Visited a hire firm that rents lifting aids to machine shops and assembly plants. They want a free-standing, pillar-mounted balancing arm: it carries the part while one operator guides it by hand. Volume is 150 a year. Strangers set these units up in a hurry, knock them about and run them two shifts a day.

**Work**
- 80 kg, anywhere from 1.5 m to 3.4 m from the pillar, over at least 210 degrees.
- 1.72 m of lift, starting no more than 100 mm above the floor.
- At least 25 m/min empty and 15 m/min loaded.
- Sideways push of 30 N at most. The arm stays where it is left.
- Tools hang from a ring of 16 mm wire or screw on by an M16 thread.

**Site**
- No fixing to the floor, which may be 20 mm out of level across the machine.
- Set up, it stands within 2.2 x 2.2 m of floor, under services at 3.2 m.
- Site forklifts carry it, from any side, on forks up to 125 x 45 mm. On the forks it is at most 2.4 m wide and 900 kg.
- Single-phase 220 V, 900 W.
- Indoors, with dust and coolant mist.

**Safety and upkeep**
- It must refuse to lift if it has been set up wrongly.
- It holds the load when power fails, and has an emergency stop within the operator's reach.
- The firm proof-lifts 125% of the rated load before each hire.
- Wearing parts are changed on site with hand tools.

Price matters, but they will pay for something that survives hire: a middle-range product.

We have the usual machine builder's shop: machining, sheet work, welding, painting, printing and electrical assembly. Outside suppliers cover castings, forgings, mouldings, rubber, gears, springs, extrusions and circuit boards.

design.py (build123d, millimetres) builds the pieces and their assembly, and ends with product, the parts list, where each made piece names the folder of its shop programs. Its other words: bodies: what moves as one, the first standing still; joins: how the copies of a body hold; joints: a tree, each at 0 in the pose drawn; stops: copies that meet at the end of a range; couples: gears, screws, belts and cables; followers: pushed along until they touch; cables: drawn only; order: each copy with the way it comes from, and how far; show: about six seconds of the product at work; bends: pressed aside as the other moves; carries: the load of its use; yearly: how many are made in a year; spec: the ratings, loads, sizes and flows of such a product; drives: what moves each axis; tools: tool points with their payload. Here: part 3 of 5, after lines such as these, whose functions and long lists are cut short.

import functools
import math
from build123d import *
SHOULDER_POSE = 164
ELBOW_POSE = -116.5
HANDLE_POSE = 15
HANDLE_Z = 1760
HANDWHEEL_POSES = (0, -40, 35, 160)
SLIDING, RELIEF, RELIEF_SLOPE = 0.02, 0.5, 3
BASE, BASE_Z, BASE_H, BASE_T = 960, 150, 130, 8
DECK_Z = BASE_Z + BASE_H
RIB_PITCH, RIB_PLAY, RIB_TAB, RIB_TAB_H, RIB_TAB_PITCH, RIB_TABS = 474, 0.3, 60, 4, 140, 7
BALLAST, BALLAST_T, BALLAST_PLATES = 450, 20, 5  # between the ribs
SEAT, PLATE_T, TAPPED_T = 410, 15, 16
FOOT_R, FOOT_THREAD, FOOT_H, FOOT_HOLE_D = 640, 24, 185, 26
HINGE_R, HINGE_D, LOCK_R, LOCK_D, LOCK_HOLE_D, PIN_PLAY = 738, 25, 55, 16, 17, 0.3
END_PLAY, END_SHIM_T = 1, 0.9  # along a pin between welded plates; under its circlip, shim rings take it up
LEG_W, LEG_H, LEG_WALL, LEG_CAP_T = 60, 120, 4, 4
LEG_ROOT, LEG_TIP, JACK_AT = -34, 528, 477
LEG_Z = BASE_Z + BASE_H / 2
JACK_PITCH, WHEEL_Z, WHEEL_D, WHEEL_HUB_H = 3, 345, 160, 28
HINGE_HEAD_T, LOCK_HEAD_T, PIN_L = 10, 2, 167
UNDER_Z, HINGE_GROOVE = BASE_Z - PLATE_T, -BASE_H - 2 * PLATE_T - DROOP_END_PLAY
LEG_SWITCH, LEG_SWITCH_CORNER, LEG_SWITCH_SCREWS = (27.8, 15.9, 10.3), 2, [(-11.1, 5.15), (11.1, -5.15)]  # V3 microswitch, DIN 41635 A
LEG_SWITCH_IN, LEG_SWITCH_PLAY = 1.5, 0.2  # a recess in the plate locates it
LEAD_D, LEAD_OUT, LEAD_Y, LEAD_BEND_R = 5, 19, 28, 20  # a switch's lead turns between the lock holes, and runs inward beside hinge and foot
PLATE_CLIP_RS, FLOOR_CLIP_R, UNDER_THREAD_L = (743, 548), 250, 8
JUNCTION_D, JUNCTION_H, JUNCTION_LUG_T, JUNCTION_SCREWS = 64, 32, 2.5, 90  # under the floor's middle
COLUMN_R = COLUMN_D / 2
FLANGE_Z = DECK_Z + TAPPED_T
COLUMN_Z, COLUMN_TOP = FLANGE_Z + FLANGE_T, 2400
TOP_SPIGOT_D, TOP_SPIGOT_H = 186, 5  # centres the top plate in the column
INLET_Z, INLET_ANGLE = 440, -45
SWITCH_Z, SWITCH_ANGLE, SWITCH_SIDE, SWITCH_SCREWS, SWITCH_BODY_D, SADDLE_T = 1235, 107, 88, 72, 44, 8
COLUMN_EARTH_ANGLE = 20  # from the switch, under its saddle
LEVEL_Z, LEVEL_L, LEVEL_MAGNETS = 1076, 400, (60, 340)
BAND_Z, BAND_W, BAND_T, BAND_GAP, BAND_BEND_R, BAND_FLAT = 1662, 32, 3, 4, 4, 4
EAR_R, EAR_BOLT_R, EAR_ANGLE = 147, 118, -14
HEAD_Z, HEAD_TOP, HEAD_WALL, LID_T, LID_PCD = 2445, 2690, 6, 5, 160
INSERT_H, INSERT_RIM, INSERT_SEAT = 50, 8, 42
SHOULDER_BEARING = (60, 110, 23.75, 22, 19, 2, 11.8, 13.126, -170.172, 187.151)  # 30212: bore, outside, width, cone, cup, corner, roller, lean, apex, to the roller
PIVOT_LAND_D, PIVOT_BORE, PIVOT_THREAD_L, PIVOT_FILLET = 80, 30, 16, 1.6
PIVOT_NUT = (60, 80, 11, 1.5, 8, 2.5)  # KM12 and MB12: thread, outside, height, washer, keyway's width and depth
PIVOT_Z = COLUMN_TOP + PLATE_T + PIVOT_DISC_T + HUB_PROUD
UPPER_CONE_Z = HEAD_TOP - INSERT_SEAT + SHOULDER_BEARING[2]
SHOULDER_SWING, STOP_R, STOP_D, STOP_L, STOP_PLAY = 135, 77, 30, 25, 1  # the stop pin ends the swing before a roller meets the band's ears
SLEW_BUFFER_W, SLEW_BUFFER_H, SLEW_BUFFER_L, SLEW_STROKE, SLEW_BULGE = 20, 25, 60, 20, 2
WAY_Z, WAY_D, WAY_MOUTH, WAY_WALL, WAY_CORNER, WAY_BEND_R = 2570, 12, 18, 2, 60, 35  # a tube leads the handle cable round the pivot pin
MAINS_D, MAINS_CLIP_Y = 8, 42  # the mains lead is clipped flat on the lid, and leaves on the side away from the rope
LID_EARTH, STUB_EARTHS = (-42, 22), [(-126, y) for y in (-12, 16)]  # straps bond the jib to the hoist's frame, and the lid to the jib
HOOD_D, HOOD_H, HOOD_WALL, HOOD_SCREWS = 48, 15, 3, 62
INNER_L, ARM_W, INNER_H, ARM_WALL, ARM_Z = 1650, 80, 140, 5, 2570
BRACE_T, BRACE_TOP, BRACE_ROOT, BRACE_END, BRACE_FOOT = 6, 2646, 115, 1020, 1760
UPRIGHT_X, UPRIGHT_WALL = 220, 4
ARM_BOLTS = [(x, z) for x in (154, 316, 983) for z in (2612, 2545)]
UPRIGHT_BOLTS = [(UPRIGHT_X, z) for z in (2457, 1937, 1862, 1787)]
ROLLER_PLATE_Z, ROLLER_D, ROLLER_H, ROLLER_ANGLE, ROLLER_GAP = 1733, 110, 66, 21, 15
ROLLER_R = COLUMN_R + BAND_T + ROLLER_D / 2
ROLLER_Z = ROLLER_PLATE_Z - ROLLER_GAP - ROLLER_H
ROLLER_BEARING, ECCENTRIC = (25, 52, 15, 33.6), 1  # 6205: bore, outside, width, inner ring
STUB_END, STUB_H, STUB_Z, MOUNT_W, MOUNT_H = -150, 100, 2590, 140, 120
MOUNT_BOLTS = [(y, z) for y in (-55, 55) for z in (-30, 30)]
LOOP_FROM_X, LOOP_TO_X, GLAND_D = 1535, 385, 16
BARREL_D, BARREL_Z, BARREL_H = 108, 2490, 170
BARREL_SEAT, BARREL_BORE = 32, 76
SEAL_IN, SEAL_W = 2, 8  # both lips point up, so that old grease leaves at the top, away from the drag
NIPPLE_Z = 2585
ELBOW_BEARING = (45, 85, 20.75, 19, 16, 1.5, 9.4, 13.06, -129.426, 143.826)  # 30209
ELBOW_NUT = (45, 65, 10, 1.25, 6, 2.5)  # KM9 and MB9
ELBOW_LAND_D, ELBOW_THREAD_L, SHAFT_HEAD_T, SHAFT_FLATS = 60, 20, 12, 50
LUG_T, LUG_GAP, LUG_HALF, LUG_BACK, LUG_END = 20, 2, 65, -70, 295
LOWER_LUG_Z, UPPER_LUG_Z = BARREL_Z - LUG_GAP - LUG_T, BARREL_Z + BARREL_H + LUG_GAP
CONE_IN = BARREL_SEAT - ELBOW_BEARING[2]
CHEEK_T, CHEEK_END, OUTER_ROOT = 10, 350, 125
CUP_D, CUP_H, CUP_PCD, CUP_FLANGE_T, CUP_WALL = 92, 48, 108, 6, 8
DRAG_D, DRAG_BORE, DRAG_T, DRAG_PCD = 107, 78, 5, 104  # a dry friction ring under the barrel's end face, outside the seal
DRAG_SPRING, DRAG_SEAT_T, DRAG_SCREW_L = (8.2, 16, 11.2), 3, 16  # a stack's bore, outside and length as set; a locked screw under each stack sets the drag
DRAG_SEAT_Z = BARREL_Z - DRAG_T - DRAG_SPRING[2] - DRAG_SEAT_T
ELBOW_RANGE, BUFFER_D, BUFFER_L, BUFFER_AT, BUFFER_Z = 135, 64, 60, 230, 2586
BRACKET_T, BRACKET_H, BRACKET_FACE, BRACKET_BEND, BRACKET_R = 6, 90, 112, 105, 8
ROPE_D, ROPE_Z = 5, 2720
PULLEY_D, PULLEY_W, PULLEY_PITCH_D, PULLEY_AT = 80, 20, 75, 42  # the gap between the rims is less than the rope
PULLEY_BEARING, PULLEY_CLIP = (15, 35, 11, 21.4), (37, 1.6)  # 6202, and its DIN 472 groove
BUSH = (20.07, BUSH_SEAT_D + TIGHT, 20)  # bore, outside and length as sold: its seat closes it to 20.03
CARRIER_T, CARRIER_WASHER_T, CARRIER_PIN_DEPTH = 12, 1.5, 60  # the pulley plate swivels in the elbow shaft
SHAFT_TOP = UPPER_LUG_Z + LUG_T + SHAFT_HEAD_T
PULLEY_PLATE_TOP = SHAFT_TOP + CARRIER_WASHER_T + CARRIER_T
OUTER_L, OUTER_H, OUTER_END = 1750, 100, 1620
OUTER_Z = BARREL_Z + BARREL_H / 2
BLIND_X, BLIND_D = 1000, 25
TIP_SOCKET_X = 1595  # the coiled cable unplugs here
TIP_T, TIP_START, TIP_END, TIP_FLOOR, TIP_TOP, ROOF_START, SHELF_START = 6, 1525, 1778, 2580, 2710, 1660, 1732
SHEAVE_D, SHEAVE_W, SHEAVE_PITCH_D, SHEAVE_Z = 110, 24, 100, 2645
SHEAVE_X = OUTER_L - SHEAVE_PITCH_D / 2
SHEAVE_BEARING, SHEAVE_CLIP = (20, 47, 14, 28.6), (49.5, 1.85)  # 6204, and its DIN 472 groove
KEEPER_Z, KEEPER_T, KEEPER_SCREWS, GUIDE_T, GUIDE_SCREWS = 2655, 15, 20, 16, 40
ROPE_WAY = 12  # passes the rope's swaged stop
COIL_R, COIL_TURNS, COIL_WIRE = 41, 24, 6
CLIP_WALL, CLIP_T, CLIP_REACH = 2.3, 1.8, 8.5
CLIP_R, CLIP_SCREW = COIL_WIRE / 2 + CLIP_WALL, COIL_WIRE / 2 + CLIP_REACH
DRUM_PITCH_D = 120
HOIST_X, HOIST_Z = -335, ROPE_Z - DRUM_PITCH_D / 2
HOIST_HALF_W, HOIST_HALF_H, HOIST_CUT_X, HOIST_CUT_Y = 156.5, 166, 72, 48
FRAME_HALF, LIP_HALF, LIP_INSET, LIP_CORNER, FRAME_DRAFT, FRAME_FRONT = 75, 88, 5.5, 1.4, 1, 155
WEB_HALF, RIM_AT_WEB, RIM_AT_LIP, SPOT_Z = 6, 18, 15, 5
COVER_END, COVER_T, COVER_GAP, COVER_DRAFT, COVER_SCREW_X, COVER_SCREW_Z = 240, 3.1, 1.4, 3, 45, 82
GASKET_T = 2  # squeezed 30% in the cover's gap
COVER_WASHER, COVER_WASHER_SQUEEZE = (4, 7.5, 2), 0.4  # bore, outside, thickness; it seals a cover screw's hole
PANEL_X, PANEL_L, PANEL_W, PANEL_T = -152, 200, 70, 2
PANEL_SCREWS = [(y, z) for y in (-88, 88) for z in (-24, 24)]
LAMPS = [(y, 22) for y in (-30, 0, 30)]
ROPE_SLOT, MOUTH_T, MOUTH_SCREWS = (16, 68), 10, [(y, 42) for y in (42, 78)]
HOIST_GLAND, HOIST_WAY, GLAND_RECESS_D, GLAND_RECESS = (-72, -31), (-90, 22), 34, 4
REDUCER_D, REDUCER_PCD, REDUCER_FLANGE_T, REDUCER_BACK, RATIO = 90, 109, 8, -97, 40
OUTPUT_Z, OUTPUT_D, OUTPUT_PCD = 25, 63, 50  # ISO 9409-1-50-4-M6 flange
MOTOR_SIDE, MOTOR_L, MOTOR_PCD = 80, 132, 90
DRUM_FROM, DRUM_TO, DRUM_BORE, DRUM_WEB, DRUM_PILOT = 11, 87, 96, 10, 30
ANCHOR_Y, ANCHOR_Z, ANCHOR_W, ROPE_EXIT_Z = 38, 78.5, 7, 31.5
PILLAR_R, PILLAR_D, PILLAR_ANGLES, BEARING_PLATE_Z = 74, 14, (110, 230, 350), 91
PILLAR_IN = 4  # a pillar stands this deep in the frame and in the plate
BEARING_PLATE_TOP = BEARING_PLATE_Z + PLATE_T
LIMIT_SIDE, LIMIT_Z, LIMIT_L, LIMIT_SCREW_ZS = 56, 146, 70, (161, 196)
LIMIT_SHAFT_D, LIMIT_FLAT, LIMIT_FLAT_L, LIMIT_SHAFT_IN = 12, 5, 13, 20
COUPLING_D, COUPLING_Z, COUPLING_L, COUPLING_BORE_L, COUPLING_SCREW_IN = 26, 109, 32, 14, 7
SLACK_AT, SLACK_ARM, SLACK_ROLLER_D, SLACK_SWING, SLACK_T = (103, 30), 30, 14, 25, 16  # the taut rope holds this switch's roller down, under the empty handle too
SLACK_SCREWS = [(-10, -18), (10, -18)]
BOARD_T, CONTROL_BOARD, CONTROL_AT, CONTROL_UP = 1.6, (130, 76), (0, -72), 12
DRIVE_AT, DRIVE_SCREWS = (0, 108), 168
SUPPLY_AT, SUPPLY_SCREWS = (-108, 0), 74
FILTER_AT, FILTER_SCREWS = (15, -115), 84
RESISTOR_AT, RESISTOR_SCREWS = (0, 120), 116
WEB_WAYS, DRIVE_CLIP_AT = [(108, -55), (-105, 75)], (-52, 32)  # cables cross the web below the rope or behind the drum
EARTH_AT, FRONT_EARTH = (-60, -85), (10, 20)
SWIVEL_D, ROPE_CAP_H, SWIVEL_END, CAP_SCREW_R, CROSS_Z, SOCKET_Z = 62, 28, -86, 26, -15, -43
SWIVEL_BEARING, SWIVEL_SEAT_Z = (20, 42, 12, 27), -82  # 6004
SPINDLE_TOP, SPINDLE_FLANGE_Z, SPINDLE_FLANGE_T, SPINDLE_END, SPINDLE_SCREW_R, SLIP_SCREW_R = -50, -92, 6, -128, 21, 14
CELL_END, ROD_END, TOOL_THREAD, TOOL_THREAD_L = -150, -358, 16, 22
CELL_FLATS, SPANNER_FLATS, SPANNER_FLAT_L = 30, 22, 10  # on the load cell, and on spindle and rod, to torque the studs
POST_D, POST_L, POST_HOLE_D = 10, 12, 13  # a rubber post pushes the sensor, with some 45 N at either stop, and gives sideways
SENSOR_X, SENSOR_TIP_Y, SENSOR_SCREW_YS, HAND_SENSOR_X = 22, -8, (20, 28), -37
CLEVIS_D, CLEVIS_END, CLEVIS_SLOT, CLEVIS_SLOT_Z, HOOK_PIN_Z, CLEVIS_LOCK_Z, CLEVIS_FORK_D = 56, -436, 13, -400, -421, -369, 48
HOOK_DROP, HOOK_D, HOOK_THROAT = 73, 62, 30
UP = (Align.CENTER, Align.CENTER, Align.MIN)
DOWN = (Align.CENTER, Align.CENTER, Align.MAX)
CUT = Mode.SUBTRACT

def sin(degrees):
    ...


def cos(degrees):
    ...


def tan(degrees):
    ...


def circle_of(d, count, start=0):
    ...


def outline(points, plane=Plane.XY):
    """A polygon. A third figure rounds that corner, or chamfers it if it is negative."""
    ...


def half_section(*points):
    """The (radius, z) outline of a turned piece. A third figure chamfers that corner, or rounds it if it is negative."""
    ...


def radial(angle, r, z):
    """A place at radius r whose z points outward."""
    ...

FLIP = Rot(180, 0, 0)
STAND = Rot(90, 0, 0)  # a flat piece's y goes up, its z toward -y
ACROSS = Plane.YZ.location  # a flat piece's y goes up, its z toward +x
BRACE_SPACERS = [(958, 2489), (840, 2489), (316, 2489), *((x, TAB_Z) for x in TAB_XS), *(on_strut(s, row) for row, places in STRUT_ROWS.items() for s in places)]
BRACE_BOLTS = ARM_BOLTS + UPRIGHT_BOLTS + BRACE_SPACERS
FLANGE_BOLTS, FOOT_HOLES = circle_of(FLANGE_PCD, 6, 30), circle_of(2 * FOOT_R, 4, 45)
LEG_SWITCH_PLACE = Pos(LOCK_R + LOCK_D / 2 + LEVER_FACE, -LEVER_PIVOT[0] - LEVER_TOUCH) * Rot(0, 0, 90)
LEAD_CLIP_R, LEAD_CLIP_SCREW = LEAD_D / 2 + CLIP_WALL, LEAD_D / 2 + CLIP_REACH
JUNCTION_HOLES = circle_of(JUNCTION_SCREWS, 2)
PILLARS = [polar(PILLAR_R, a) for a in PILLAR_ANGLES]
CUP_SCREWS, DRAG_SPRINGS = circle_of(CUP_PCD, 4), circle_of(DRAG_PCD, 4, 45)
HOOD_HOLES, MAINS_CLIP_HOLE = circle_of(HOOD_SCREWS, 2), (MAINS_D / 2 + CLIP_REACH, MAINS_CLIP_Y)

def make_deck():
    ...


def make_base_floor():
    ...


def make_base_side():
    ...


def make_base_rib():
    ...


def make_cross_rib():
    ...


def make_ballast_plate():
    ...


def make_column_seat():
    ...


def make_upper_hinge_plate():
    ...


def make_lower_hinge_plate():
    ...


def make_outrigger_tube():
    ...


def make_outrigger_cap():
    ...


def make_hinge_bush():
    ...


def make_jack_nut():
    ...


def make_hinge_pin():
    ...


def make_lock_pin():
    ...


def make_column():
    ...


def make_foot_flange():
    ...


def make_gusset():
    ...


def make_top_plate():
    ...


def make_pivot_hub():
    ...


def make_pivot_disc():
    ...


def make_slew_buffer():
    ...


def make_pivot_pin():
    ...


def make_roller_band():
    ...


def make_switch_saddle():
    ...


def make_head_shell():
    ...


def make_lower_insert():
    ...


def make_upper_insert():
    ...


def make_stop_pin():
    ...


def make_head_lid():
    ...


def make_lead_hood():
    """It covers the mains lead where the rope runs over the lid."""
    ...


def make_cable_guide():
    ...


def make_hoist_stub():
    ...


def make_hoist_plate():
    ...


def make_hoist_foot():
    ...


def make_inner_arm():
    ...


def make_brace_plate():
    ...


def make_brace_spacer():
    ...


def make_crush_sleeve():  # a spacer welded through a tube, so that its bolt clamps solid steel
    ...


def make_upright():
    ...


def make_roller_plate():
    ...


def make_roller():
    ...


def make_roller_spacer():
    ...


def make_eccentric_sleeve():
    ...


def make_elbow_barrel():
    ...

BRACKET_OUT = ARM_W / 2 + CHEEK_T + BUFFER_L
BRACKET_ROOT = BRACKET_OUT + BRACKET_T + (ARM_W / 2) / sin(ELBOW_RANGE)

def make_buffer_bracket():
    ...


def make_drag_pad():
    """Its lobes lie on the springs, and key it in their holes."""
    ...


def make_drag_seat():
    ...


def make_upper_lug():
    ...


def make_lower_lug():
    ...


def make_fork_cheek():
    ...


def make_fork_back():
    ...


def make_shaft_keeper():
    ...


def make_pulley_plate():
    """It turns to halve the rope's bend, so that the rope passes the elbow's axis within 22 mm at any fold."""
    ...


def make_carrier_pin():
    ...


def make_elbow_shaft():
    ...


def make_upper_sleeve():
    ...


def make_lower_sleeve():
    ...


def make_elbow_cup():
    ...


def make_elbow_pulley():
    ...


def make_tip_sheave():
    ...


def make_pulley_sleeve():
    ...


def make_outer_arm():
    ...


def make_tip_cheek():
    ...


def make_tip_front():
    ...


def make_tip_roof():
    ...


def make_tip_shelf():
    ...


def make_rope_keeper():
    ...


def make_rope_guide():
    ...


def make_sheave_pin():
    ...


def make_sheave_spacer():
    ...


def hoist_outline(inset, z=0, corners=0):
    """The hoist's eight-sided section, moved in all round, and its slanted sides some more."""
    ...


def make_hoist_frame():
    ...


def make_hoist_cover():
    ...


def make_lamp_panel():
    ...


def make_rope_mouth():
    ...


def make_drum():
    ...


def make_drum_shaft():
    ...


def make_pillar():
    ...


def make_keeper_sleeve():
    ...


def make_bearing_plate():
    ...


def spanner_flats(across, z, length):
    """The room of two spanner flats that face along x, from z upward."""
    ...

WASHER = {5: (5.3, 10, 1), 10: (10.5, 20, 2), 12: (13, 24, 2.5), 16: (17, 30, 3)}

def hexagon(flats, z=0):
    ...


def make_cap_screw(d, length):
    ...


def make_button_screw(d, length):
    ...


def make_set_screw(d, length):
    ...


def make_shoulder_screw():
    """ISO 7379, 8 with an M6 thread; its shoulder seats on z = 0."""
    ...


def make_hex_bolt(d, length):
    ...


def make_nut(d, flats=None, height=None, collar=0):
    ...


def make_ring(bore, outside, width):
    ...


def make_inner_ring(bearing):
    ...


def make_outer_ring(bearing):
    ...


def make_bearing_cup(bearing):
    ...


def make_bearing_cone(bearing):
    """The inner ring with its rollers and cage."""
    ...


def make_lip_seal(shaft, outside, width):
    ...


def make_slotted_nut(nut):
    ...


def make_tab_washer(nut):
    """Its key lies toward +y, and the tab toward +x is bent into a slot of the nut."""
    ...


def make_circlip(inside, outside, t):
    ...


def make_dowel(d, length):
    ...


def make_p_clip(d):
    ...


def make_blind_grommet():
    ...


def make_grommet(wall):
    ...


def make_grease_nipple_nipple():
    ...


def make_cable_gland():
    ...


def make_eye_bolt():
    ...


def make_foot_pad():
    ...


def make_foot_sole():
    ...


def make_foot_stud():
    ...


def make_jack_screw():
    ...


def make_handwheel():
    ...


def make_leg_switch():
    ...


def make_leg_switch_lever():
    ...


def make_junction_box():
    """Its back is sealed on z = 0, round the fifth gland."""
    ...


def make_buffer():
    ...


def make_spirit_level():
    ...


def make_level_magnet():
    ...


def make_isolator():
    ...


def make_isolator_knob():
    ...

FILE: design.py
def make_mains_plug():
    with BuildPart() as p:
        revolve(half_section((0, 0), (7, 0), (9, 20), (18, 28), (18, 55, 2), (0, 55)), Axis.Z)
        with Locations(*[(x, y, 55) for x, y in circle_of(19, 3, 90)]):
            Box(6.4, 1.6, 18, align=UP)
    return p.part


def make_line_connector():
    with BuildPart() as p:
        revolve(half_section((4, -48), (8, -48), (11, -36), (16, -34), (16, -4), (13, -4), (13, 2), (15, 2), (15, 32), (11, 34), (8, 48), (4, 48)), Axis.Z)
    return p.part


# ---------------------------------------------------------------- the hoist's and handle's bought units

def make_reducer_case():
    flange = -SPOT_Z - REDUCER_FLANGE_T
    with BuildPart() as p:
        revolve(half_section((0, -62), (47.5, -62), (47.5, flange), (59, flange), (59, -SPOT_Z), (REDUCER_D / 2 - 0.01, -SPOT_Z), (REDUCER_D / 2 - 0.01, OUTPUT_Z - 7, 1), (0, OUTPUT_Z - 7)), Axis.Z)
        with BuildSketch(Plane.XY.offset(REDUCER_BACK)):
            RectangleRounded(90, 90, 8)
        extrude(amount=-62 - REDUCER_BACK)
        revolve(half_section((0, REDUCER_BACK), (35, REDUCER_BACK), (35, REDUCER_BACK + 4), (18.05, REDUCER_BACK + 4), (18.05, -58), (8.05, -58), (8.05, -21),
                             (OUTPUT_D / 2 + 0.05, -21), (OUTPUT_D / 2 + 0.05, OUTPUT_Z), (0, OUTPUT_Z)), Axis.Z, mode=CUT)
        with Locations(*[(x, y, flange) for x, y in circle_of(REDUCER_PCD, 4)]):
            Hole(3.3, 10)
        with Locations(*[(x, y, REDUCER_BACK) for x, y in circle_of(MOTOR_PCD, 4, 45)]):
            Hole(2.5, 15)
    return p.part


def make_reducer_output():
    with BuildPart() as p:
        revolve(half_section((0, -20.9), (OUTPUT_D / 2, -20.9), (OUTPUT_D / 2, OUTPUT_Z - 6), (OUTPUT_D / 2 - 0.01, OUTPUT_Z - 6), (OUTPUT_D / 2 - 0.01, OUTPUT_Z, 0.5), (0, OUTPUT_Z)), Axis.Z)
        with Locations(*[(x, y, OUTPUT_Z) for x, y in circle_of(OUTPUT_PCD, 4, 45)]):
            Hole(3, 15)
        with Locations((OUTPUT_PCD / 2, 0, OUTPUT_Z)):
            Hole(3, 8)
    return p.part


def make_reducer_input():
    with BuildPart() as p:
        revolve(half_section((9.5, REDUCER_BACK + 5), (18, REDUCER_BACK + 5), (18, -58.1), (8, -58.1), (8, -21.4), (0, -21.4), (0, REDUCER_BACK + 35), (9.5, REDUCER_BACK + 35)), Axis.Z)
        with Locations((9, 0, REDUCER_BACK + 35)):
            Box(6.4, 6.04, 35, align=DOWN, mode=CUT)
    return p.part


def make_servo_motor():
    with BuildPart() as p:
        with BuildSketch():
            RectangleRounded(MOTOR_SIDE, MOTOR_SIDE, 4)
        extrude(amount=-8)
        with BuildSketch(Plane.XY.offset(-8)):
            Rectangle(MOTOR_SIDE, MOTOR_SIDE)
            with GridLocations(MOTOR_SIDE, MOTOR_SIDE, 2, 2):
                RectangleRounded(28, 28, 6, mode=CUT)
        extrude(amount=8 - MOTOR_L)
        Cylinder(34.99, 3, align=UP)
        with Locations((0, MOTOR_SIDE / 2, -70), (0, MOTOR_SIDE / 2, -112)):
            Box(30, 28, 22)
        Hole(9.55, 100)
        with Locations(*circle_of(MOTOR_PCD, 4, 45)):
            Hole(2.75, 9)
    return p.part


def make_motor_shaft():
    with BuildPart() as p:
        revolve(half_section((0, -99.9), (9.5, -99.9), (9.5, 35, 0.5), (0, 35)), Axis.Z)
        with Locations((9, 0, 20)):
            Box(6, 6, 25)
    return p.part


def eared_box(length, width, height, screws):
    with BuildPart() as p:
        Box(length, width, height, align=UP)
        Box(screws + 10, min(width, 24), 2, align=UP)
        with GridLocations(screws, 0, 2, 1):
            Hole(2.25)
    return p.part


def make_servo_drive():
    with BuildPart() as p:
        add(eared_box(150, 44, 125, DRIVE_SCREWS))
        with Locations((0, -22, 0)), GridLocations(12, 0, 11, 1):
            Box(7, 20, 60, align=UP, mode=CUT)
        with Locations((0, 0, 125)), GridLocations(36, 0, 4, 1):
            Box(28, 14, 10, align=UP)
    return p.part


def make_mains_filter():
    return eared_box(66, 44, 30, FILTER_SCREWS)


def make_braking_resistor():
    return eared_box(98, 30, 16, RESISTOR_SCREWS)


def make_power_supply():
    with BuildPart() as p:
        Box(30, 99, 82, align=UP)
        with GridLocations(0, SUPPLY_SCREWS, 1, 2):
            Hole(1.5, 6)
    return p.part


LIMIT_GLAND_Z, LIMIT_GLAND_L = LIMIT_Z + LIMIT_L - 20, 10


def make_limit_switch():
    with BuildPart() as p:
        with BuildSketch(Plane.XY.offset(LIMIT_Z)):
            RectangleRounded(LIMIT_SIDE, LIMIT_SIDE, 6)
        extrude(amount=LIMIT_L)
        with Locations((0, 0, LIMIT_Z)):
            Hole(LIMIT_SHAFT_D / 2 + 0.05, LIMIT_SHAFT_IN)
        with Locations(*[(x, y, LIMIT_Z + LIMIT_L) for x, y in circle_of(30, 3, 90)]):
            Hole(3, 4)  # the cams' setting screws
        with Locations(*[radial(90, LIMIT_SIDE / 2, z) for z in LIMIT_SCREW_ZS]):
            Hole(2, 9)
        with Locations(radial(270, LIMIT_SIDE / 2, LIMIT_GLAND_Z)):
            Cylinder(6, LIMIT_GLAND_L, align=UP)
    return p.part


def make_limit_shaft():
    r, end = (LIMIT_SHAFT_D - SLIDING) / 2, COUPLING_Z + COUPLING_L - LIMIT_FLAT_L
    with BuildPart() as p:
        revolve(half_section((0, end), (r, end, 0.5), (r, LIMIT_Z + LIMIT_SHAFT_IN - 0.1), (0, LIMIT_Z + LIMIT_SHAFT_IN - 0.1)), Axis.Z)
        with Locations((LIMIT_FLAT, 0, end)):
            Box(LIMIT_SHAFT_D, LIMIT_SHAFT_D, LIMIT_FLAT_L, align=(Align.MIN, Align.CENTER, Align.MIN), mode=CUT)
    return p.part


COUPLING_SCREW_ZS = (COUPLING_SCREW_IN, COUPLING_L - COUPLING_SCREW_IN)


def make_limit_coupling():
    r, bore, far = COUPLING_D / 2, LIMIT_SHAFT_D / 2, COUPLING_L - COUPLING_BORE_L
    with BuildPart() as p:
        revolve(half_section((bore, 0, 0.5), (r, 0, 0.5), (r, COUPLING_L, 0.5), (bore, COUPLING_L, 0.5), (bore, far), (0, far), (0, COUPLING_BORE_L), (bore, COUPLING_BORE_L)), Axis.Z)
        with Locations(*[radial(0, r, z) for z in COUPLING_SCREW_ZS]):
            Hole(2, r)
    return p.part


def make_slack_switch():
    with BuildPart() as p:
        with Locations((0, -8)):
            Box(30, 44, SLACK_T, align=(Align.CENTER, Align.MAX, Align.MIN))
        Cylinder(10, 5.9, align=UP)
        with Locations((0, 0, 1)):
            Cylinder(3.05, 5, align=UP, mode=CUT)
        with Locations(*SLACK_SCREWS):
            Hole(2.2)
    return p.part


def make_slack_lever():
    """Its roller is as wide as the rope's travel along the drum."""
    start, end = (z - WEB_HALF for z in ROPE_SLOT)
    with BuildPart() as p:
        with BuildSketch(Plane.XY.offset(6)):
            SlotCenterPoint((SLACK_ARM / 2, 0), (SLACK_ARM, 0), 10)
        extrude(amount=start - 6)
        with Locations((0, 0, 1.1)):
            Cylinder(3, 5, align=UP)
        with Locations((SLACK_ARM, 0, start)):
            Cylinder(SLACK_ROLLER_D / 2, end - start, align=UP)
    return p.part


def make_fault_lamp():
    with BuildPart() as p:
        revolve(half_section((0, -22), (3.9, -22), (3.9, -8), (4.4, -PANEL_T - 0.1), (3.9, -PANEL_T - 0.1), (3.9, 0), (5.5, 0), (5.5, 1.5), (3, 1.5), (3, 4, -2), (0, 4)), Axis.Z)
    return p.part


def make_cover_gasket():
    with BuildPart() as p:
        with BuildSketch():
            add(hoist_outline(HOIST_HALF_W - FRAME_FRONT))
            add(hoist_outline(LIP_INSET - 0.1, corners=LIP_CORNER), mode=CUT)
        extrude(amount=GASKET_T)
    return p.part


def make_rope_brush():
    """Its bristles part round the rope."""
    with BuildPart() as p:
        with BuildSketch():
            with Locations((DRUM_PITCH_D / 2, sum(ROPE_SLOT) / 2)):
                SlotOverall(ROPE_SLOT[1] - ROPE_SLOT[0] + 0.06, ROPE_WAY + 0.06, rotation=90)
            with Locations((DRUM_PITCH_D / 2, ROPE_EXIT_Z)):
                Circle(ROPE_D / 2 + 0.5, mode=CUT)
        extrude(amount=MOUTH_T - 2)
    return p.part


def make_rope_stop():
    return make_ring(ROPE_D, 11, 14)


def make_rope_socket():
    with BuildPart() as p:
        revolve(half_section((0, -25), (7, -25, 1), (7, 2), (5, 6), (5, 40, 1), (ROPE_D / 2, 40), (ROPE_D / 2, 0), (0, 0)), Axis.Z)
        with Locations(radial(0, 0, CROSS_Z)):
            Hole(4.1)
    return p.part


def make_slip_ring_stator():
    with BuildPart() as p:
        Cylinder(18, 2, align=DOWN)
        Cylinder(10, 17, align=DOWN)
        with Locations((0, 0, -17)):
            Hole(5.05, 13)
        with GridLocations(0, 2 * SLIP_SCREW_R, 1, 2):
            Hole(1.7)
    return p.part


def make_slip_ring_rotor():
    with BuildPart() as p:
        with Locations((0, 0, -4.1)):
            Cylinder(5, 14, align=DOWN)
        with Locations((0, 0, -17.5)):
            Cylinder(3.5, 9, align=DOWN)
    return p.part


def make_panel_socket():
    with BuildPart() as p:
        Cylinder(6, 9, align=DOWN)
        extrude(hexagon(15), 3)
        Cylinder(6, 12, align=UP)
    return p.part


def make_cable_plug():
    with BuildPart() as p:
        revolve(half_section((6, 4), (8, 4), (8, 16), (7, 16), (7, 31, 2), (0, 31), (0, 12), (6, 12)), Axis.Z)
        with Locations(Pos(0, 0, 24) * Rot(0, -90, 0)):
            Cone(6.5, 4.5, 26, align=UP)
    return p.part


def make_load_cell():
    half = (SPINDLE_END - CELL_END) / 2
    with BuildPart() as p:
        revolve(half_section((0, -half - 14), (6, -half - 14, 0.6), (6, -half), (17, -half, 2), (17, half, 2), (6, half), (6, half + 14, 0.6), (0, half + 14)), Axis.Z)
        add(spanner_flats(CELL_FLATS, -half, 2 * half), mode=CUT)
    return p.part


def make_grip_sensor():
    with BuildPart() as p:
        with Locations((0, SENSOR_TIP_Y - 5, 1.5)):
            Box(12, 45, 6, align=(Align.CENTER, Align.MIN, Align.MIN))
        with Locations((0, sum(SENSOR_SCREW_YS) / 2)):
            Box(12, 16, 1.5, align=UP)
        with Locations(*[(0, y) for y in (SENSOR_TIP_Y, *SENSOR_SCREW_YS)]):
            Hole(1.7)
        with Locations(*[Pos(0, y, 4.5) * Rot(0, 90, 0) for y in (2, 9)]):
            Hole(2)
    return p.part


def make_push_post():
    with BuildPart() as p:
        revolve(half_section((0, -6), (1.5, -6, 0.3), (1.5, 0), (POST_D / 2, 0), (POST_D / 2, POST_L), (1.5, POST_L), (1.5, POST_L - 4.5), (0, POST_L - 4.5)), Axis.Z)
    return p.part


def make_hand_sensor():
    with BuildPart() as p:
        revolve(half_section((0, 0), (2.5, 0, 0.3), (2.5, 16), (0, 16)), Axis.Z)
    return p.part


def make_push_button():
    with BuildPart() as p:
        revolve(half_section((0, -24), (8, -24), (8, 0), (9.5, 0), (9.5, 3, 0.8), (6.5, 3), (6.5, 2), (0, 2)), Axis.Z)
    return p.part


def make_stop_button():
    with BuildPart() as p:
        revolve(half_section((0, -26), (8, -26), (8, 0), (9.5, 0), (9.5, 3), (6, 3), (6, 6), (12, 6), (12, 13, -4), (0, 13)), Axis.Z)
    return p.part


def make_weight_display():
    with BuildPart() as p:
        Box(22, 38, 1.5, align=UP)
        Box(16, 32, 10, align=DOWN)
    return p.part


def make_hook():
    r, bowl = HOOK_D / 2, -HOOK_DROP
    with BuildPart() as p:
        with BuildSketch():
            with Locations((0, bowl)):
                Circle(r)
            add(outline([(-9, 0), (9, 0), (12, -26), (r * cos(25), bowl + r * sin(25)), (-r * cos(25), bowl + r * sin(25)), (-12, -26)]))
            Circle(14)
            with Locations((0, bowl + 2)):
                Circle(HOOK_THROAT / 2, mode=CUT)
            add(outline([(-13.5, bowl + 7), (13.5, bowl + 7), (12, bowl + 14), (40, bowl + 24), (24, bowl + 46), (-3, bowl + 36, 6)]), mode=CUT)
        extrude(amount=6, both=True)
        Hole(5.5)
    return p.part


def make_hook_latch():
    with BuildPart() as p:
        extrude(outline([(10, -32.2), (14, -30.7), (26.7, -53.8), (23, -55.1)]), 5, both=True)
    return p.part


# ---------------------------------------------------------------- where things stand

WORLD = Location()
SQUARE = Rot(0, 0, 45)
CORNERS = [Rot(0, 0, 90 * k) for k in range(4)]
LEGS = [corner * Pos(HINGE_R, 0, 0) for corner in CORNERS]
JACKS = [leg * Pos(JACK_AT, 0, 0) for leg in LEGS]
WHEELS = [Pos(jack.position) * Rot(0, 0, a) * Pos(0, 0, WHEEL_Z) for jack, a in zip(JACKS, HANDWHEEL_POSES)]
PIN_Z = DECK_Z + PLATE_T
LEG_SWITCHES = [leg * Pos(0, 0, UNDER_Z + LEG_SWITCH_IN - LEG_SWITCH[2]) * LEG_SWITCH_PLACE for leg in LEGS]
LEAD_CLIPS = [*((r, UNDER_Z) for r in PLATE_CLIP_RS), (FLOOR_CLIP_R, BASE_Z)]
BASE_CLIPS = [corner * Pos(r, LEAD_Y, z) * Rot(0, 0, 90) * FLIP for corner in CORNERS for r, z in LEAD_CLIPS]
JUNCTION = SQUARE * Pos(0, 0, BASE_Z) * FLIP
INLET = radial(INLET_ANGLE, COLUMN_R, INLET_Z)
SWITCH = radial(SWITCH_ANGLE, COLUMN_R + SADDLE_T, SWITCH_Z)
EARS = Rot(0, 0, EAR_ANGLE + 180) * Pos(-EAR_R, 0, BAND_Z) * STAND * Pos(0, 0, -BAND_T - BAND_GAP / 2)
TRACK = Rot(0, 0, EAR_ANGLE + 180) * Pos(0, 0, COLUMN_TOP + PLATE_T)
ARM = Rot(0, 0, SHOULDER_POSE)
ROLLERS = [ARM * Rot(0, 0, side * ROLLER_ANGLE) * Pos(ROLLER_R, 0, ROLLER_Z) * Rot(0, 0, turn) for side, turn in ((1, 0), (-1, 180))]
ELBOW = ARM * Pos(INNER_L, 0, 0)
BRACKETS = [ELBOW * Rot(0, 0, side * ELBOW_RANGE) * Pos(BRACKET_ROOT, side * BRACKET_OUT, BUFFER_Z) * Rot(-side * 90, 0, 0) for side in (1, -1)]
NIPPLE = ELBOW * radial(0, BARREL_D / 2, NIPPLE_Z)
LID = ARM * Pos(0, 0, HEAD_TOP + LID_T)
FORE = ELBOW * Rot(0, 0, ELBOW_POSE)
ELBOW_LOCK = FORE * Pos(0, 0, LOWER_LUG_Z - LUG_GAP) * Rot(0, 180, 0)
ARM_GLANDS = [ARM * Pos(LOOP_FROM_X, 0, ARM_Z - INNER_H / 2) * FLIP, FORE * Pos(LOOP_TO_X, 0, OUTER_Z - OUTER_H / 2) * FLIP]
TIP_SOCKET = FORE * Pos(TIP_SOCKET_X, 0, OUTER_Z - OUTER_H / 2) * Rot(0, 180, 0)
CARRIER = FORE * Rot(0, 0, -90 - ELBOW_POSE / 2)
PULLEYS = [CARRIER * Pos(x, 0, ROPE_Z) for x in (-PULLEY_AT, PULLEY_AT)]
SHEAVE = FORE * Pos(SHEAVE_X, 0, SHEAVE_Z) * STAND
CLIP = FORE * Pos(OUTER_L, -GUIDE_SCREWS / 2 - CLIP_SCREW, TIP_FLOOR - GUIDE_T) * Rot(0, 0, 90) * FLIP
HOIST = ARM * Pos(HOIST_X, 0, HOIST_Z) * STAND
HOIST_FRONT = HOIST * Pos(FRAME_FRONT, 0, 0) * ACROSS
HOIST_REAR = HOIST * Pos(PANEL_X - PANEL_T, 0, 0) * ACROSS
GLAND = HOIST * Pos(HOIST_GLAND[0], GLAND_RECESS - HOIST_HALF_H, HOIST_GLAND[1]) * STAND
COVER_SCREW_Y = HOIST_HALF_H - FRAME_HALF * tan(FRAME_DRAFT) - (COVER_SCREW_Z - FRAME_HALF) * tan(COVER_DRAFT) + COVER_WASHER[2] - COVER_WASHER_SQUEEZE
COVER_SCREWS = [HOIST * Pos(x, up * COVER_SCREW_Y, side * COVER_SCREW_Z) * Rot(-90 * up, 0, 0) for up in (1, -1) for side in (1, -1) for x in (-COVER_SCREW_X, COVER_SCREW_X)]
DRIVE_CLIP = HOIST * Pos(*DRIVE_CLIP_AT, BEARING_PLATE_TOP)
SLACK = HOIST * Pos(*SLACK_AT, WEB_HALF)
SLACK_LEVER = SLACK * Rot(0, 0, 180 - math.degrees(math.asin(((DRUM_PITCH_D - ROPE_D - SLACK_ROLLER_D) / 2 - SLACK_AT[1]) / SLACK_ARM)))
EARTHS = [HOIST * Pos(*EARTH_AT, -WEB_HALF) * FLIP, radial(SWITCH_ANGLE + COLUMN_EARTH_ANGLE, COLUMN_R, SWITCH_Z),
          HOIST_FRONT * Pos(*FRONT_EARTH), *[ARM * Pos(x, y, STUB_Z + STUB_H / 2) for x, y in STUB_EARTHS], LID * Pos(*LID_EARTH)]
CONTROL = HOIST * Pos(*CONTROL_AT, BEARING_PLATE_TOP + CONTROL_UP)
HANDLE = Pos((FORE * Pos(OUTER_L, 0, HANDLE_Z)).position) * Rot(0, 0, HANDLE_POSE)
SOCKET = HANDLE * radial(90, SWIVEL_D / 2, SOCKET_Z)
SPINDLE_LOCK = HANDLE * Pos(0, 0, SWIVEL_SEAT_Z + 2 * SWIVEL_BEARING[2])
HOOK = HANDLE * Pos(0, 0, HOOK_PIN_Z) * ACROSS
CONNECTOR = ARM * Plane((-130, 130, 2470), z_dir=(-0.75, 0, -0.66)).location
PLUG = Plane((860, 1690, 18), z_dir=(0.6, 0.8, 0)).location

if __name__ == "__main__":
    assembly = Compound(children=[
        SQUARE * Pos(0, 0, DECK_Z - BASE_T) * make_deck(),  # Deck-1
        SQUARE * Pos(0, 0, BASE_Z) * make_base_floor(),  # Base floor-1
        *[SQUARE * c * Pos(0, BASE / 2, BASE_Z + BASE_T) * STAND * make_base_side() for c in CORNERS],  # Base side
        *[SQUARE * c * Pos(0, (RIB_PITCH + BASE_T) / 2, BASE_Z + BASE_T) * STAND * make_base_rib() for c in CORNERS[::2]],  # Base rib
        *[SQUARE * c * Pos(0, (RIB_PITCH + BASE_T) / 2, BASE_Z + BASE_T) * STAND * make_cross_rib() for c in CORNERS[1::2]],  # Cross rib

        *[SQUARE * Pos(0, 0, DECK_Z - BASE_T - (k + 1) * BALLAST_T) * make_ballast_plate() for k in range(BALLAST_PLATES)],  # Ballast plate
        SQUARE * Pos(0, 0, DECK_Z) * make_column_seat(),  # Column seat-1
        *[c * Pos(0, 0, DECK_Z) * make_upper_hinge_plate() for c in CORNERS],  # Upper hinge plate
        *[c * Pos(0, 0, UNDER_Z) * make_lower_hinge_plate() for c in CORNERS],  # Lower hinge plate
        *[c * Pos(FOOT_R, 0, 0) * make_foot_stud() for c in CORNERS],  # Foot stud
        *[c * Pos(FOOT_R, 0, UNDER_Z) * FLIP * make_nut(FOOT_THREAD, 36, 12) for c in CORNERS],  # Foot nut
        *[c * Pos(FOOT_R, 0, 0) * make_foot_pad() for c in CORNERS],  # Foot pad
        *[c * Pos(FOOT_R, 0, 0) * make_foot_sole() for c in CORNERS],  # Foot sole
        *[leg * Pos(0, 0, LEG_Z) * make_outrigger_tube() for leg in LEGS],  # Outrigger tube
        *[leg * Pos(x, 0, LEG_Z) * ACROSS * make_outrigger_cap() for x in (LEG_ROOT - LEG_CAP_T, LEG_TIP) for leg in LEGS],  # Outrigger cap
        *[leg * Pos(0, 0, LEG_Z) * make_hinge_bush() for leg in LEGS],  # Hinge bush
        *[jack * Pos(0, 0, LEG_Z + LEG_H / 2) * make_jack_nut() for jack in JACKS],  # Jack nut
        *[leg * Pos(0, 0, PIN_Z) * make_hinge_pin() for leg in LEGS],  # Hinge pin
        *[leg * Pos(0, 0, PIN_Z + HINGE_GROOVE) * make_ring(HINGE_D, 35, END_SHIM_T) for leg in LEGS],  # Hinge shim
        *[leg * Pos(0, 0, PIN_Z + HINGE_GROOVE - 1.25) * make_circlip(23.9, 29.9, 1.2) for leg in LEGS],  # Hinge circlip
        *[leg * Pos(LOCK_R, 0, PIN_Z) * make_lock_pin() for leg in LEGS],  # Lock pin
        *[leg * Pos(LOCK_R, 0, PIN_Z) * make_ring(6.4, 24, LOCK_HEAD_T) for leg in LEGS],  # Lock pin washer
        *[leg * Pos(x, 0, PIN_Z + head) * make_eye_bolt() for x, head in ((0, HINGE_HEAD_T), (LOCK_R, LOCK_HEAD_T)) for leg in LEGS],  # Eye bolt
        *[wheel * Pos(0, 0, -WHEEL_Z) * make_jack_screw() for wheel in WHEELS],  # Jack screw
        *[jack * make_foot_pad() for jack in JACKS],  # Jack pad
        *[jack * make_foot_sole() for jack in JACKS],  # Jack sole
        *[wheel * make_handwheel() for wheel in WHEELS],  # Handwheel
        *[wheel * Pos(0, 0, WHEEL_HUB_H) * make_ring(6.4, 24, 2) for wheel in WHEELS],  # Handwheel washer
        *[wheel * Pos(0, 0, WHEEL_HUB_H + 2) * make_button_screw(6, 16) for wheel in WHEELS],  # Handwheel screw
        *[switch * make_leg_switch() for switch in LEG_SWITCHES],  # Leg switch
        *[switch * make_leg_switch_lever() for switch in LEG_SWITCHES],  # Leg switch lever
        *[switch * Pos(*at) * FLIP * make_cap_screw(3, 16) for switch in LEG_SWITCHES for at in LEG_SWITCH_SCREWS],  # Leg switch screw
        *[clip * make_p_clip(LEAD_D) for clip in BASE_CLIPS],  # Base clip
        *[clip * Pos(LEAD_CLIP_SCREW, 0, CLIP_T) * make_cap_screw(5, 8) for clip in BASE_CLIPS],  # Base clip screw
        JUNCTION * make_junction_box(),  # Junction box-1
        *[JUNCTION * Pos(*at, JUNCTION_LUG_T) * make_cap_screw(5, 8) for at in JUNCTION_HOLES],  # Junction screw

        Pos(0, 0, COLUMN_Z) * make_column(),  # Column-1
        SQUARE * Pos(0, 0, FLANGE_Z) * make_foot_flange(),  # Foot flange-1
        *[SQUARE * Rot(0, 0, 60 * k) * Pos(COLUMN_R, BASE_T / 2, COLUMN_Z) * STAND * make_gusset() for k in range(6)],  # Gusset
        *[SQUARE * Pos(x, y, COLUMN_Z) * make_ring(*WASHER[16]) for x, y in FLANGE_BOLTS],  # Flange washer
        *[SQUARE * Pos(x, y, COLUMN_Z + 3) * make_hex_bolt(16, 40) for x, y in FLANGE_BOLTS],  # Flange bolt
        Pos(0, 0, COLUMN_TOP - TOP_SPIGOT_H) * make_top_plate(),  # Top plate-1
        Pos(0, 0, PIVOT_Z) * make_pivot_hub(),  # Pivot hub-1
        TRACK * make_pivot_disc(),  # Pivot disc-1
        *[TRACK * place * make_slew_buffer() for place in (WORLD, Pos(0, 0, SLEW_BUFFER_H) * FLIP)],  # Slew buffer
        Pos(0, 0, PIVOT_Z) * make_pivot_pin(),  # Pivot pin-1
        EARS * make_roller_band(),  # Roller band-1
        EARS * Pos(EAR_R - EAR_BOLT_R, 0, 0) * FLIP * make_hex_bolt(6, 16),  # Band bolt-1
        EARS * Pos(EAR_R - EAR_BOLT_R, 0, 2 * BAND_T + BAND_GAP) * make_nut(6),  # Band nut-1
        SWITCH * make_switch_saddle(),  # Switch saddle-1
        SWITCH * make_isolator(),  # Isolator-1
        SWITCH * make_isolator_knob(),  # Isolator knob-1
        *[SWITCH * Pos(side * SWITCH_SCREWS / 2, 0, 14) * make_button_screw(5, 30) for side in (-1, 1)],  # Isolator screw
        *[place * make_cable_gland() for place in (INLET, GLAND, *ARM_GLANDS)],  # Cable gland
        Pos(COLUMN_R, 0, LEVEL_Z) * make_spirit_level(),  # Spirit level-1
        *[radial(0, COLUMN_R, LEVEL_Z + z) * make_level_magnet() for z in LEVEL_MAGNETS],  # Level magnet
        PLUG * make_mains_plug(),  # Mains plug-1

        ARM * Pos(0, 0, HEAD_Z + INSERT_RIM) * make_head_shell(),  # Head shell-1
        ARM * Pos(0, 0, WAY_Z) * make_cable_guide(),  # Cable guide-1
        ARM * Pos(0, 0, HEAD_Z) * make_lower_insert(),  # Lower insert-1
        ARM * Pos(STOP_R, 0, HEAD_Z - STOP_L) * make_stop_pin(),  # Stop pin-1
        ARM * Pos(0, 0, HEAD_TOP) * FLIP * make_upper_insert(),  # Upper insert-1
        *[place * make_bearing_cup(SHOULDER_BEARING) for place in (Pos(0, 0, HEAD_Z + INSERT_SEAT) * FLIP, Pos(0, 0, HEAD_TOP - INSERT_SEAT))],  # Shoulder cup
        *[place * make_bearing_cone(SHOULDER_BEARING) for place in (Pos(0, 0, HEAD_Z + INSERT_SEAT) * FLIP, Pos(0, 0, HEAD_TOP - INSERT_SEAT))],  # Shoulder cone
        Pos(0, 0, HEAD_Z + 2) * make_lip_seal(PIVOT_LAND_D, SHOULDER_BEARING[1], 10),  # Shoulder seal-1
        Pos(0, 0, UPPER_CONE_Z) * make_tab_washer(PIVOT_NUT),  # Pivot tab washer-1
        Pos(0, 0, UPPER_CONE_Z + PIVOT_NUT[3]) * make_slotted_nut(PIVOT_NUT),  # Pivot nut-1
        ARM * Pos(0, 0, HEAD_TOP) * make_head_lid(),  # Head lid-1
        *[LID * Pos(*at) * make_button_screw(6, 16) for at in circle_of(LID_PCD, 4, 45)],  # Lid screw
        LID * make_grommet(LID_T),  # Lid grommet-1
        LID * make_lead_hood(),  # Lead hood-1
        *[LID * Pos(x, y, HOOD_WALL) * make_button_screw(4, 8) for x, y in HOOD_HOLES],  # Hood screw
        LID * Pos(0, MAINS_CLIP_Y) * make_p_clip(MAINS_D),  # Lead clip-1
        LID * Pos(*MAINS_CLIP_HOLE, CLIP_T) * make_button_screw(5, 8),  # Clip screw-1
        ARM * Pos(0, 0, STUB_Z) * make_hoist_stub(),  # Hoist stub-1
        ARM * Pos(STUB_END - PLATE_T, 0, STUB_Z) * ACROSS * make_hoist_plate(),  # Hoist plate-1
        ARM * Pos(0, 0, ARM_Z) * make_inner_arm(),  # Inner arm-1
        *[ARM * Pos(0, y, 0) * STAND * make_brace_plate() for y in (ARM_W / 2 + BRACE_T, -ARM_W / 2)],  # Brace plate
        *[ARM * Pos(x, ARM_W / 2, z) * STAND * make_brace_spacer() for x, z in BRACE_SPACERS],  # Brace spacer
        *[ARM * Pos(x, ARM_W / 2, z) * STAND * make_crush_sleeve() for x, z in ARM_BOLTS + UPRIGHT_BOLTS],  # Crush sleeve
        *[ARM * Pos(x, y, z) * STAND * make_ring(*WASHER[12]) for y in (ARM_W / 2 + BRACE_T + 2.5, -ARM_W / 2 - BRACE_T) for x, z in BRACE_BOLTS],  # Brace washer
        *[ARM * Pos(x, ARM_W / 2 + BRACE_T + 2.5, z) * STAND * FLIP * make_cap_screw(12, 110) for x, z in BRACE_BOLTS],  # Brace bolt
        *[ARM * Pos(x, -ARM_W / 2 - BRACE_T - 2.5, z) * STAND * make_nut(12) for x, z in BRACE_BOLTS],  # Brace nut
        ARM * Pos(UPRIGHT_X, 0, ROLLER_PLATE_Z + TAPPED_T) * Rot(0, -90, 0) * make_upright(),  # Upright-1
        ARM * Pos(0, 0, ROLLER_PLATE_Z) * make_roller_plate(),  # Roller plate-1
        *[roller * make_roller() for roller in ROLLERS],  # Roller
        *[roller * Pos(0, 0, ROLLER_BEARING[2]) * make_roller_spacer() for roller in ROLLERS],  # Roller spacer
        *[roller * make_eccentric_sleeve() for roller in ROLLERS],  # Eccentric sleeve
        *[roller * Pos(0, 0, z) * make_outer_ring(ROLLER_BEARING) for z in (0, ROLLER_H - ROLLER_BEARING[2]) for roller in ROLLERS],  # Roller outer ring
        *[roller * Pos(0, 0, z) * make_inner_ring(ROLLER_BEARING) for z in (0, ROLLER_H - ROLLER_BEARING[2]) for roller in ROLLERS],  # Roller inner ring
        *[roller * Pos(0, ECCENTRIC, -3) * make_ring(*WASHER[16]) for roller in ROLLERS],  # Roller washer
        *[roller * Pos(0, ECCENTRIC, -3) * FLIP * make_hex_bolt(16, 100) for roller in ROLLERS],  # Roller bolt
        ELBOW * Pos(0, 0, BARREL_Z) * make_elbow_barrel(),  # Elbow barrel-1
        *[bracket * make_buffer_bracket() for bracket in BRACKETS],  # Buffer bracket
        *[bracket * Pos(BUFFER_AT - BRACKET_ROOT, 0, 0) * FLIP * make_buffer() for bracket in BRACKETS],  # Buffer
        *[bracket * Pos(BUFFER_AT - BRACKET_ROOT, 0, BRACKET_T) * make_nut(10, height=5) for bracket in BRACKETS],  # Buffer nut
        NIPPLE * make_grease_nipple_nipple(),  # Grease nipple-1
        CONNECTOR * make_line_connector(),  # Line connector-1

        *[ELBOW * place * make_bearing_cup(ELBOW_BEARING) for place in (Pos(0, 0, BARREL_Z + BARREL_SEAT) * FLIP, Pos(0, 0, BARREL_Z + BARREL_H - BARREL_SEAT))],  # Elbow bearing cup
        *[ELBOW * place * make_bearing_cone(ELBOW_BEARING) for place in (Pos(0, 0, BARREL_Z + BARREL_SEAT) * FLIP, Pos(0, 0, BARREL_Z + BARREL_H - BARREL_SEAT))],  # Elbow bearing cone
        *[ELBOW * Pos(0, 0, BARREL_Z + z) * make_lip_seal(ELBOW_LAND_D, ELBOW_BEARING[1], SEAL_W) for z in (SEAL_IN, BARREL_H - SEAL_IN - SEAL_W)],  # Elbow seal
        FORE * Pos(0, 0, UPPER_LUG_Z) * make_upper_lug(),  # Upper lug-1
        FORE * Pos(0, 0, LOWER_LUG_Z) * make_lower_lug(),  # Lower lug-1
        *[FORE * Pos(0, y, OUTER_Z) * STAND * make_fork_cheek() for y in (ARM_W / 2 + CHEEK_T, -ARM_W / 2)],  # Fork cheek
        FORE * Pos(OUTER_ROOT - CHEEK_T, 0, OUTER_Z) * ACROSS * make_fork_back(),  # Fork back-1
        FORE * Pos(0, 0, UPPER_LUG_Z + LUG_T) * make_shaft_keeper(),  # Shaft keeper-1
        FORE * Pos(0, 0, UPPER_LUG_Z + LUG_T) * make_elbow_shaft(),  # Elbow shaft-1
        FORE * Pos(0, 0, BARREL_Z + BARREL_H - CONE_IN) * make_upper_sleeve(),  # Upper sleeve-1
        FORE * Pos(0, 0, LOWER_LUG_Z - LUG_GAP) * make_lower_sleeve(),  # Lower sleeve-1
        ELBOW_LOCK * make_tab_washer(ELBOW_NUT),  # Elbow tab washer-1
        ELBOW_LOCK * Pos(0, 0, ELBOW_NUT[3]) * make_slotted_nut(ELBOW_NUT),  # Elbow nut-1
        FORE * Pos(0, 0, BARREL_Z - DRAG_T) * make_drag_pad(),  # Drag pad-1
        *[FORE * Pos(x, y, DRAG_SEAT_Z + DRAG_SEAT_T) * make_ring(*DRAG_SPRING) for x, y in DRAG_SPRINGS],  # Drag spring
        *[FORE * Pos(x, y, DRAG_SEAT_Z) * make_drag_seat() for x, y in DRAG_SPRINGS],  # Drag seat
        *[FORE * Pos(x, y, DRAG_SEAT_Z - DRAG_SCREW_L) * FLIP * make_set_screw(5, DRAG_SCREW_L) for x, y in DRAG_SPRINGS],  # Drag screw
        *[FORE * Pos(x, y, LOWER_LUG_Z - CUP_FLANGE_T) * FLIP * Rot(0, 0, 45 - 90 * k) * make_nut(5, 8, 2.7) for k, (x, y) in enumerate(DRAG_SPRINGS)],  # Drag nut
        FORE * Pos(0, 0, LOWER_LUG_Z) * make_elbow_cup(),  # Elbow cup-1
        *[FORE * Pos(x, y, LOWER_LUG_Z - CUP_FLANGE_T) * FLIP * make_cap_screw(6, 20) for x, y in CUP_SCREWS],  # Cup screw
        *[FORE * Pos(0, 0, SHAFT_TOP - depth) * make_ring(*BUSH) for depth in (CARRIER_PIN_DEPTH, BUSH[2] + 0.5)],  # Carrier bush
        FORE * Pos(0, 0, SHAFT_TOP) * make_ring(22, 38, CARRIER_WASHER_T),  # Carrier washer-1
        CARRIER * Pos(0, 0, SHAFT_TOP - CARRIER_PIN_DEPTH) * make_carrier_pin(),  # Carrier pin-1
        CARRIER * Pos(0, 0, SHAFT_TOP - CARRIER_PIN_DEPTH) * FLIP * make_shoulder_screw(),  # Carrier screw-1
        CARRIER * Pos(0, 0, SHAFT_TOP + CARRIER_WASHER_T) * make_pulley_plate(),  # Pulley plate-1
        *[pulley * make_elbow_pulley() for pulley in PULLEYS],  # Elbow pulley
        *[pulley * Pos(0, 0, -PULLEY_BEARING[2] / 2) * make_outer_ring(PULLEY_BEARING) for pulley in PULLEYS],  # Pulley outer ring
        *[pulley * Pos(0, 0, -PULLEY_BEARING[2] / 2) * make_inner_ring(PULLEY_BEARING) for pulley in PULLEYS],  # Pulley inner ring
        *[pulley * Pos(0, 0, -PULLEY_BEARING[2] / 2 - 1.55) * make_circlip(30.2, 37, 1.5) for pulley in PULLEYS],  # Pulley circlip
        *[pulley * Pos(0, 0, PULLEY_PLATE_TOP - ROPE_Z) * make_pulley_sleeve() for pulley in PULLEYS],  # Pulley sleeve
        *[pulley * Pos(0, 0, PULLEY_BEARING[2] / 2) * make_button_screw(10, 30) for pulley in PULLEYS],  # Pulley screw
        FORE * Pos(0, 0, OUTER_Z) * make_outer_arm(),  # Outer arm-1
        FORE * Pos(BLIND_X, -ARM_W / 2, OUTER_Z) * STAND * make_blind_grommet(),  # Blind grommet-1
        *[FORE * Pos(0, y, 0) * STAND * make_tip_cheek() for y in (ARM_W / 2 + TIP_T, -ARM_W / 2)],  # Tip cheek
        FORE * Pos(TIP_END - TIP_T, 0, TIP_FLOOR) * ACROSS * make_tip_front(),  # Tip front-1
        FORE * Pos(ROOF_START, 0, TIP_TOP - TIP_T) * make_tip_roof(),  # Tip roof-1
        FORE * Pos(OUTER_L, 0, TIP_FLOOR) * make_tip_shelf(),  # Tip shelf-1
        FORE * Pos(TIP_END - TIP_T - KEEPER_T, 0, KEEPER_Z) * ACROSS * make_rope_keeper(),  # Rope keeper-1
        *[FORE * Pos(TIP_END, side * KEEPER_SCREWS / 2, KEEPER_Z) * ACROSS * make_cap_screw(6, 20) for side in (-1, 1)],  # Keeper screw
        FORE * Pos(OUTER_L, 0, TIP_FLOOR) * make_rope_guide(),  # Rope guide-1
        CLIP * make_p_clip(COIL_WIRE),  # Cable clip-1
        *[FORE * Pos(OUTER_L, side * GUIDE_SCREWS / 2, TIP_FLOOR - GUIDE_T - clip) * FLIP * make_button_screw(5, 25) for side, clip in ((-1, CLIP_T), (1, 0))],  # Guide screw
        SHEAVE * make_tip_sheave(),  # Tip sheave-1
        SHEAVE * Pos(0, 0, -SHEAVE_BEARING[2] / 2) * make_outer_ring(SHEAVE_BEARING),  # Sheave outer ring-1
        SHEAVE * Pos(0, 0, -SHEAVE_BEARING[2] / 2) * make_inner_ring(SHEAVE_BEARING),  # Sheave inner ring-1
        SHEAVE * Pos(0, 0, -SHEAVE_BEARING[2] / 2 - 1.8) * make_circlip(40.7, 49.5, 1.75),  # Sheave circlip-1
        *[SHEAVE * turn * Pos(0, 0, SHEAVE_BEARING[2] / 2) * make_sheave_spacer() for turn in (WORLD, FLIP)],  # Sheave spacer
        SHEAVE * Pos(0, 0, ARM_W / 2 + TIP_T) * make_sheave_pin(),  # Sheave pin-1
        SHEAVE * Pos(0, 0, -ARM_W / 2 - TIP_T - END_PLAY) * make_ring(SHEAVE_BEARING[0] + 0.1, 28, END_SHIM_T),  # Pin shim-1
        SHEAVE * Pos(0, 0, -ARM_W / 2 - TIP_T - END_PLAY - 1.25) * make_circlip(19, 24.2, 1.2),  # Pin circlip-1

        HOIST * make_hoist_frame(),  # Hoist frame-1
        ARM * Pos(STUB_END - 2 * PLATE_T, 0, STUB_Z) * ACROSS * make_hoist_foot(),  # Hoist foot-1
        *[ARM * Pos(STUB_END, y, STUB_Z + z) * ACROSS * make_ring(*WASHER[10]) for y, z in MOUNT_BOLTS],  # Hoist washer
        *[ARM * Pos(STUB_END + 2, y, STUB_Z + z) * ACROSS * make_hex_bolt(10, 45) for y, z in MOUNT_BOLTS],  # Hoist bolt
        *[HOIST * turn * Pos(0, 0, FRAME_HALF) * make_hoist_cover() for turn in (WORLD, FLIP)],  # Hoist cover
        *[HOIST * turn * Pos(0, 0, FRAME_HALF) * make_cover_gasket() for turn in (WORLD, FLIP)],  # Cover gasket
        *[place * FLIP * make_ring(*COVER_WASHER) for place in COVER_SCREWS],  # Cover washer
        *[place * make_button_screw(4, 12) for place in COVER_SCREWS],  # Cover screw
        HOIST_REAR * make_lamp_panel(),  # Lamp panel-1
        *[HOIST_REAR * Pos(*at) * FLIP * make_button_screw(4, 12) for at in PANEL_SCREWS],  # Panel screw
        *[HOIST_REAR * Pos(*at) * FLIP * make_fault_lamp() for at in LAMPS],  # Fault lamp
        HOIST_FRONT * make_rope_mouth(),  # Rope mouth-1
        HOIST_FRONT * make_rope_brush(),  # Rope brush-1
        *[HOIST_FRONT * Pos(*at, MOUTH_T) * make_button_screw(5, 25) for at in MOUTH_SCREWS],  # Mouth screw
        HOIST * make_reducer_case(),  # Reducer case-1
        HOIST * make_reducer_output(),  # Reducer output-1
        HOIST * make_reducer_input(),  # Reducer input-1
        *[HOIST * Pos(x, y, -SPOT_Z - REDUCER_FLANGE_T) * FLIP * make_cap_screw(6, 20) for x, y in circle_of(REDUCER_PCD, 4)],  # Reducer screw
        HOIST * Pos(0, 0, REDUCER_BACK) * make_servo_motor(),  # Servo motor-1
        HOIST * Pos(0, 0, REDUCER_BACK) * make_motor_shaft(),  # Motor shaft-1
        *[HOIST * Pos(x, y, REDUCER_BACK - 8) * FLIP * make_cap_screw(5, 20) for x, y in circle_of(MOTOR_PCD, 4, 45)],  # Motor screw
        HOIST * make_drum(),  # Drum-1
        HOIST * Pos(OUTPUT_PCD / 2, 0, OUTPUT_Z - 8) * make_dowel(6, 16),  # Drum dowel-1
        HOIST * make_drum_shaft(),  # Drum shaft-1
        *[HOIST * Pos(x, y, OUTPUT_Z + DRUM_WEB + 8) * make_cap_screw(6, 30) for x, y in circle_of(OUTPUT_PCD, 4, 45)],  # Drum screw
        HOIST * Pos(5, ANCHOR_Y, ANCHOR_Z) * ACROSS * make_rope_stop(),  # Rope stop-1

        *[HOIST * Pos(x, y, SPOT_Z - PILLAR_IN) * make_pillar() for x, y in PILLARS],  # Pillar
        *[HOIST * Pos(x, y, SPOT_Z) * make_keeper_sleeve() for x, y in PILLARS],  # Keeper sleeve
        *[HOIST * Pos(x, y, -WEB_HALF) * FLIP * make_cap_screw(8, 20) for x, y in PILLARS],  # Pillar screw
        HOIST * Pos(0, 0, BEARING_PLATE_Z) * make_bearing_plate(),  # Bearing plate-1
        *[HOIST * Pos(x, y, BEARING_PLATE_TOP) * make_cap_screw(8, 25) for x, y in PILLARS],  # Plate screw
        HOIST * Pos(0, 0, BEARING_PLATE_TOP - SHEAVE_BEARING[2]) * make_outer_ring(SHEAVE_BEARING),  # Drum outer ring-1
        HOIST * Pos(0, 0, BEARING_PLATE_TOP - SHEAVE_BEARING[2]) * make_inner_ring(SHEAVE_BEARING),  # Drum inner ring-1
        HOIST * Pos(0, 0, COUPLING_Z) * make_limit_coupling(),  # Limit coupling-1
        *[HOIST * radial(0, LIMIT_FLAT + 8, COUPLING_Z + z) * make_set_screw(4, 8) for z in COUPLING_SCREW_ZS],  # Coupling screw
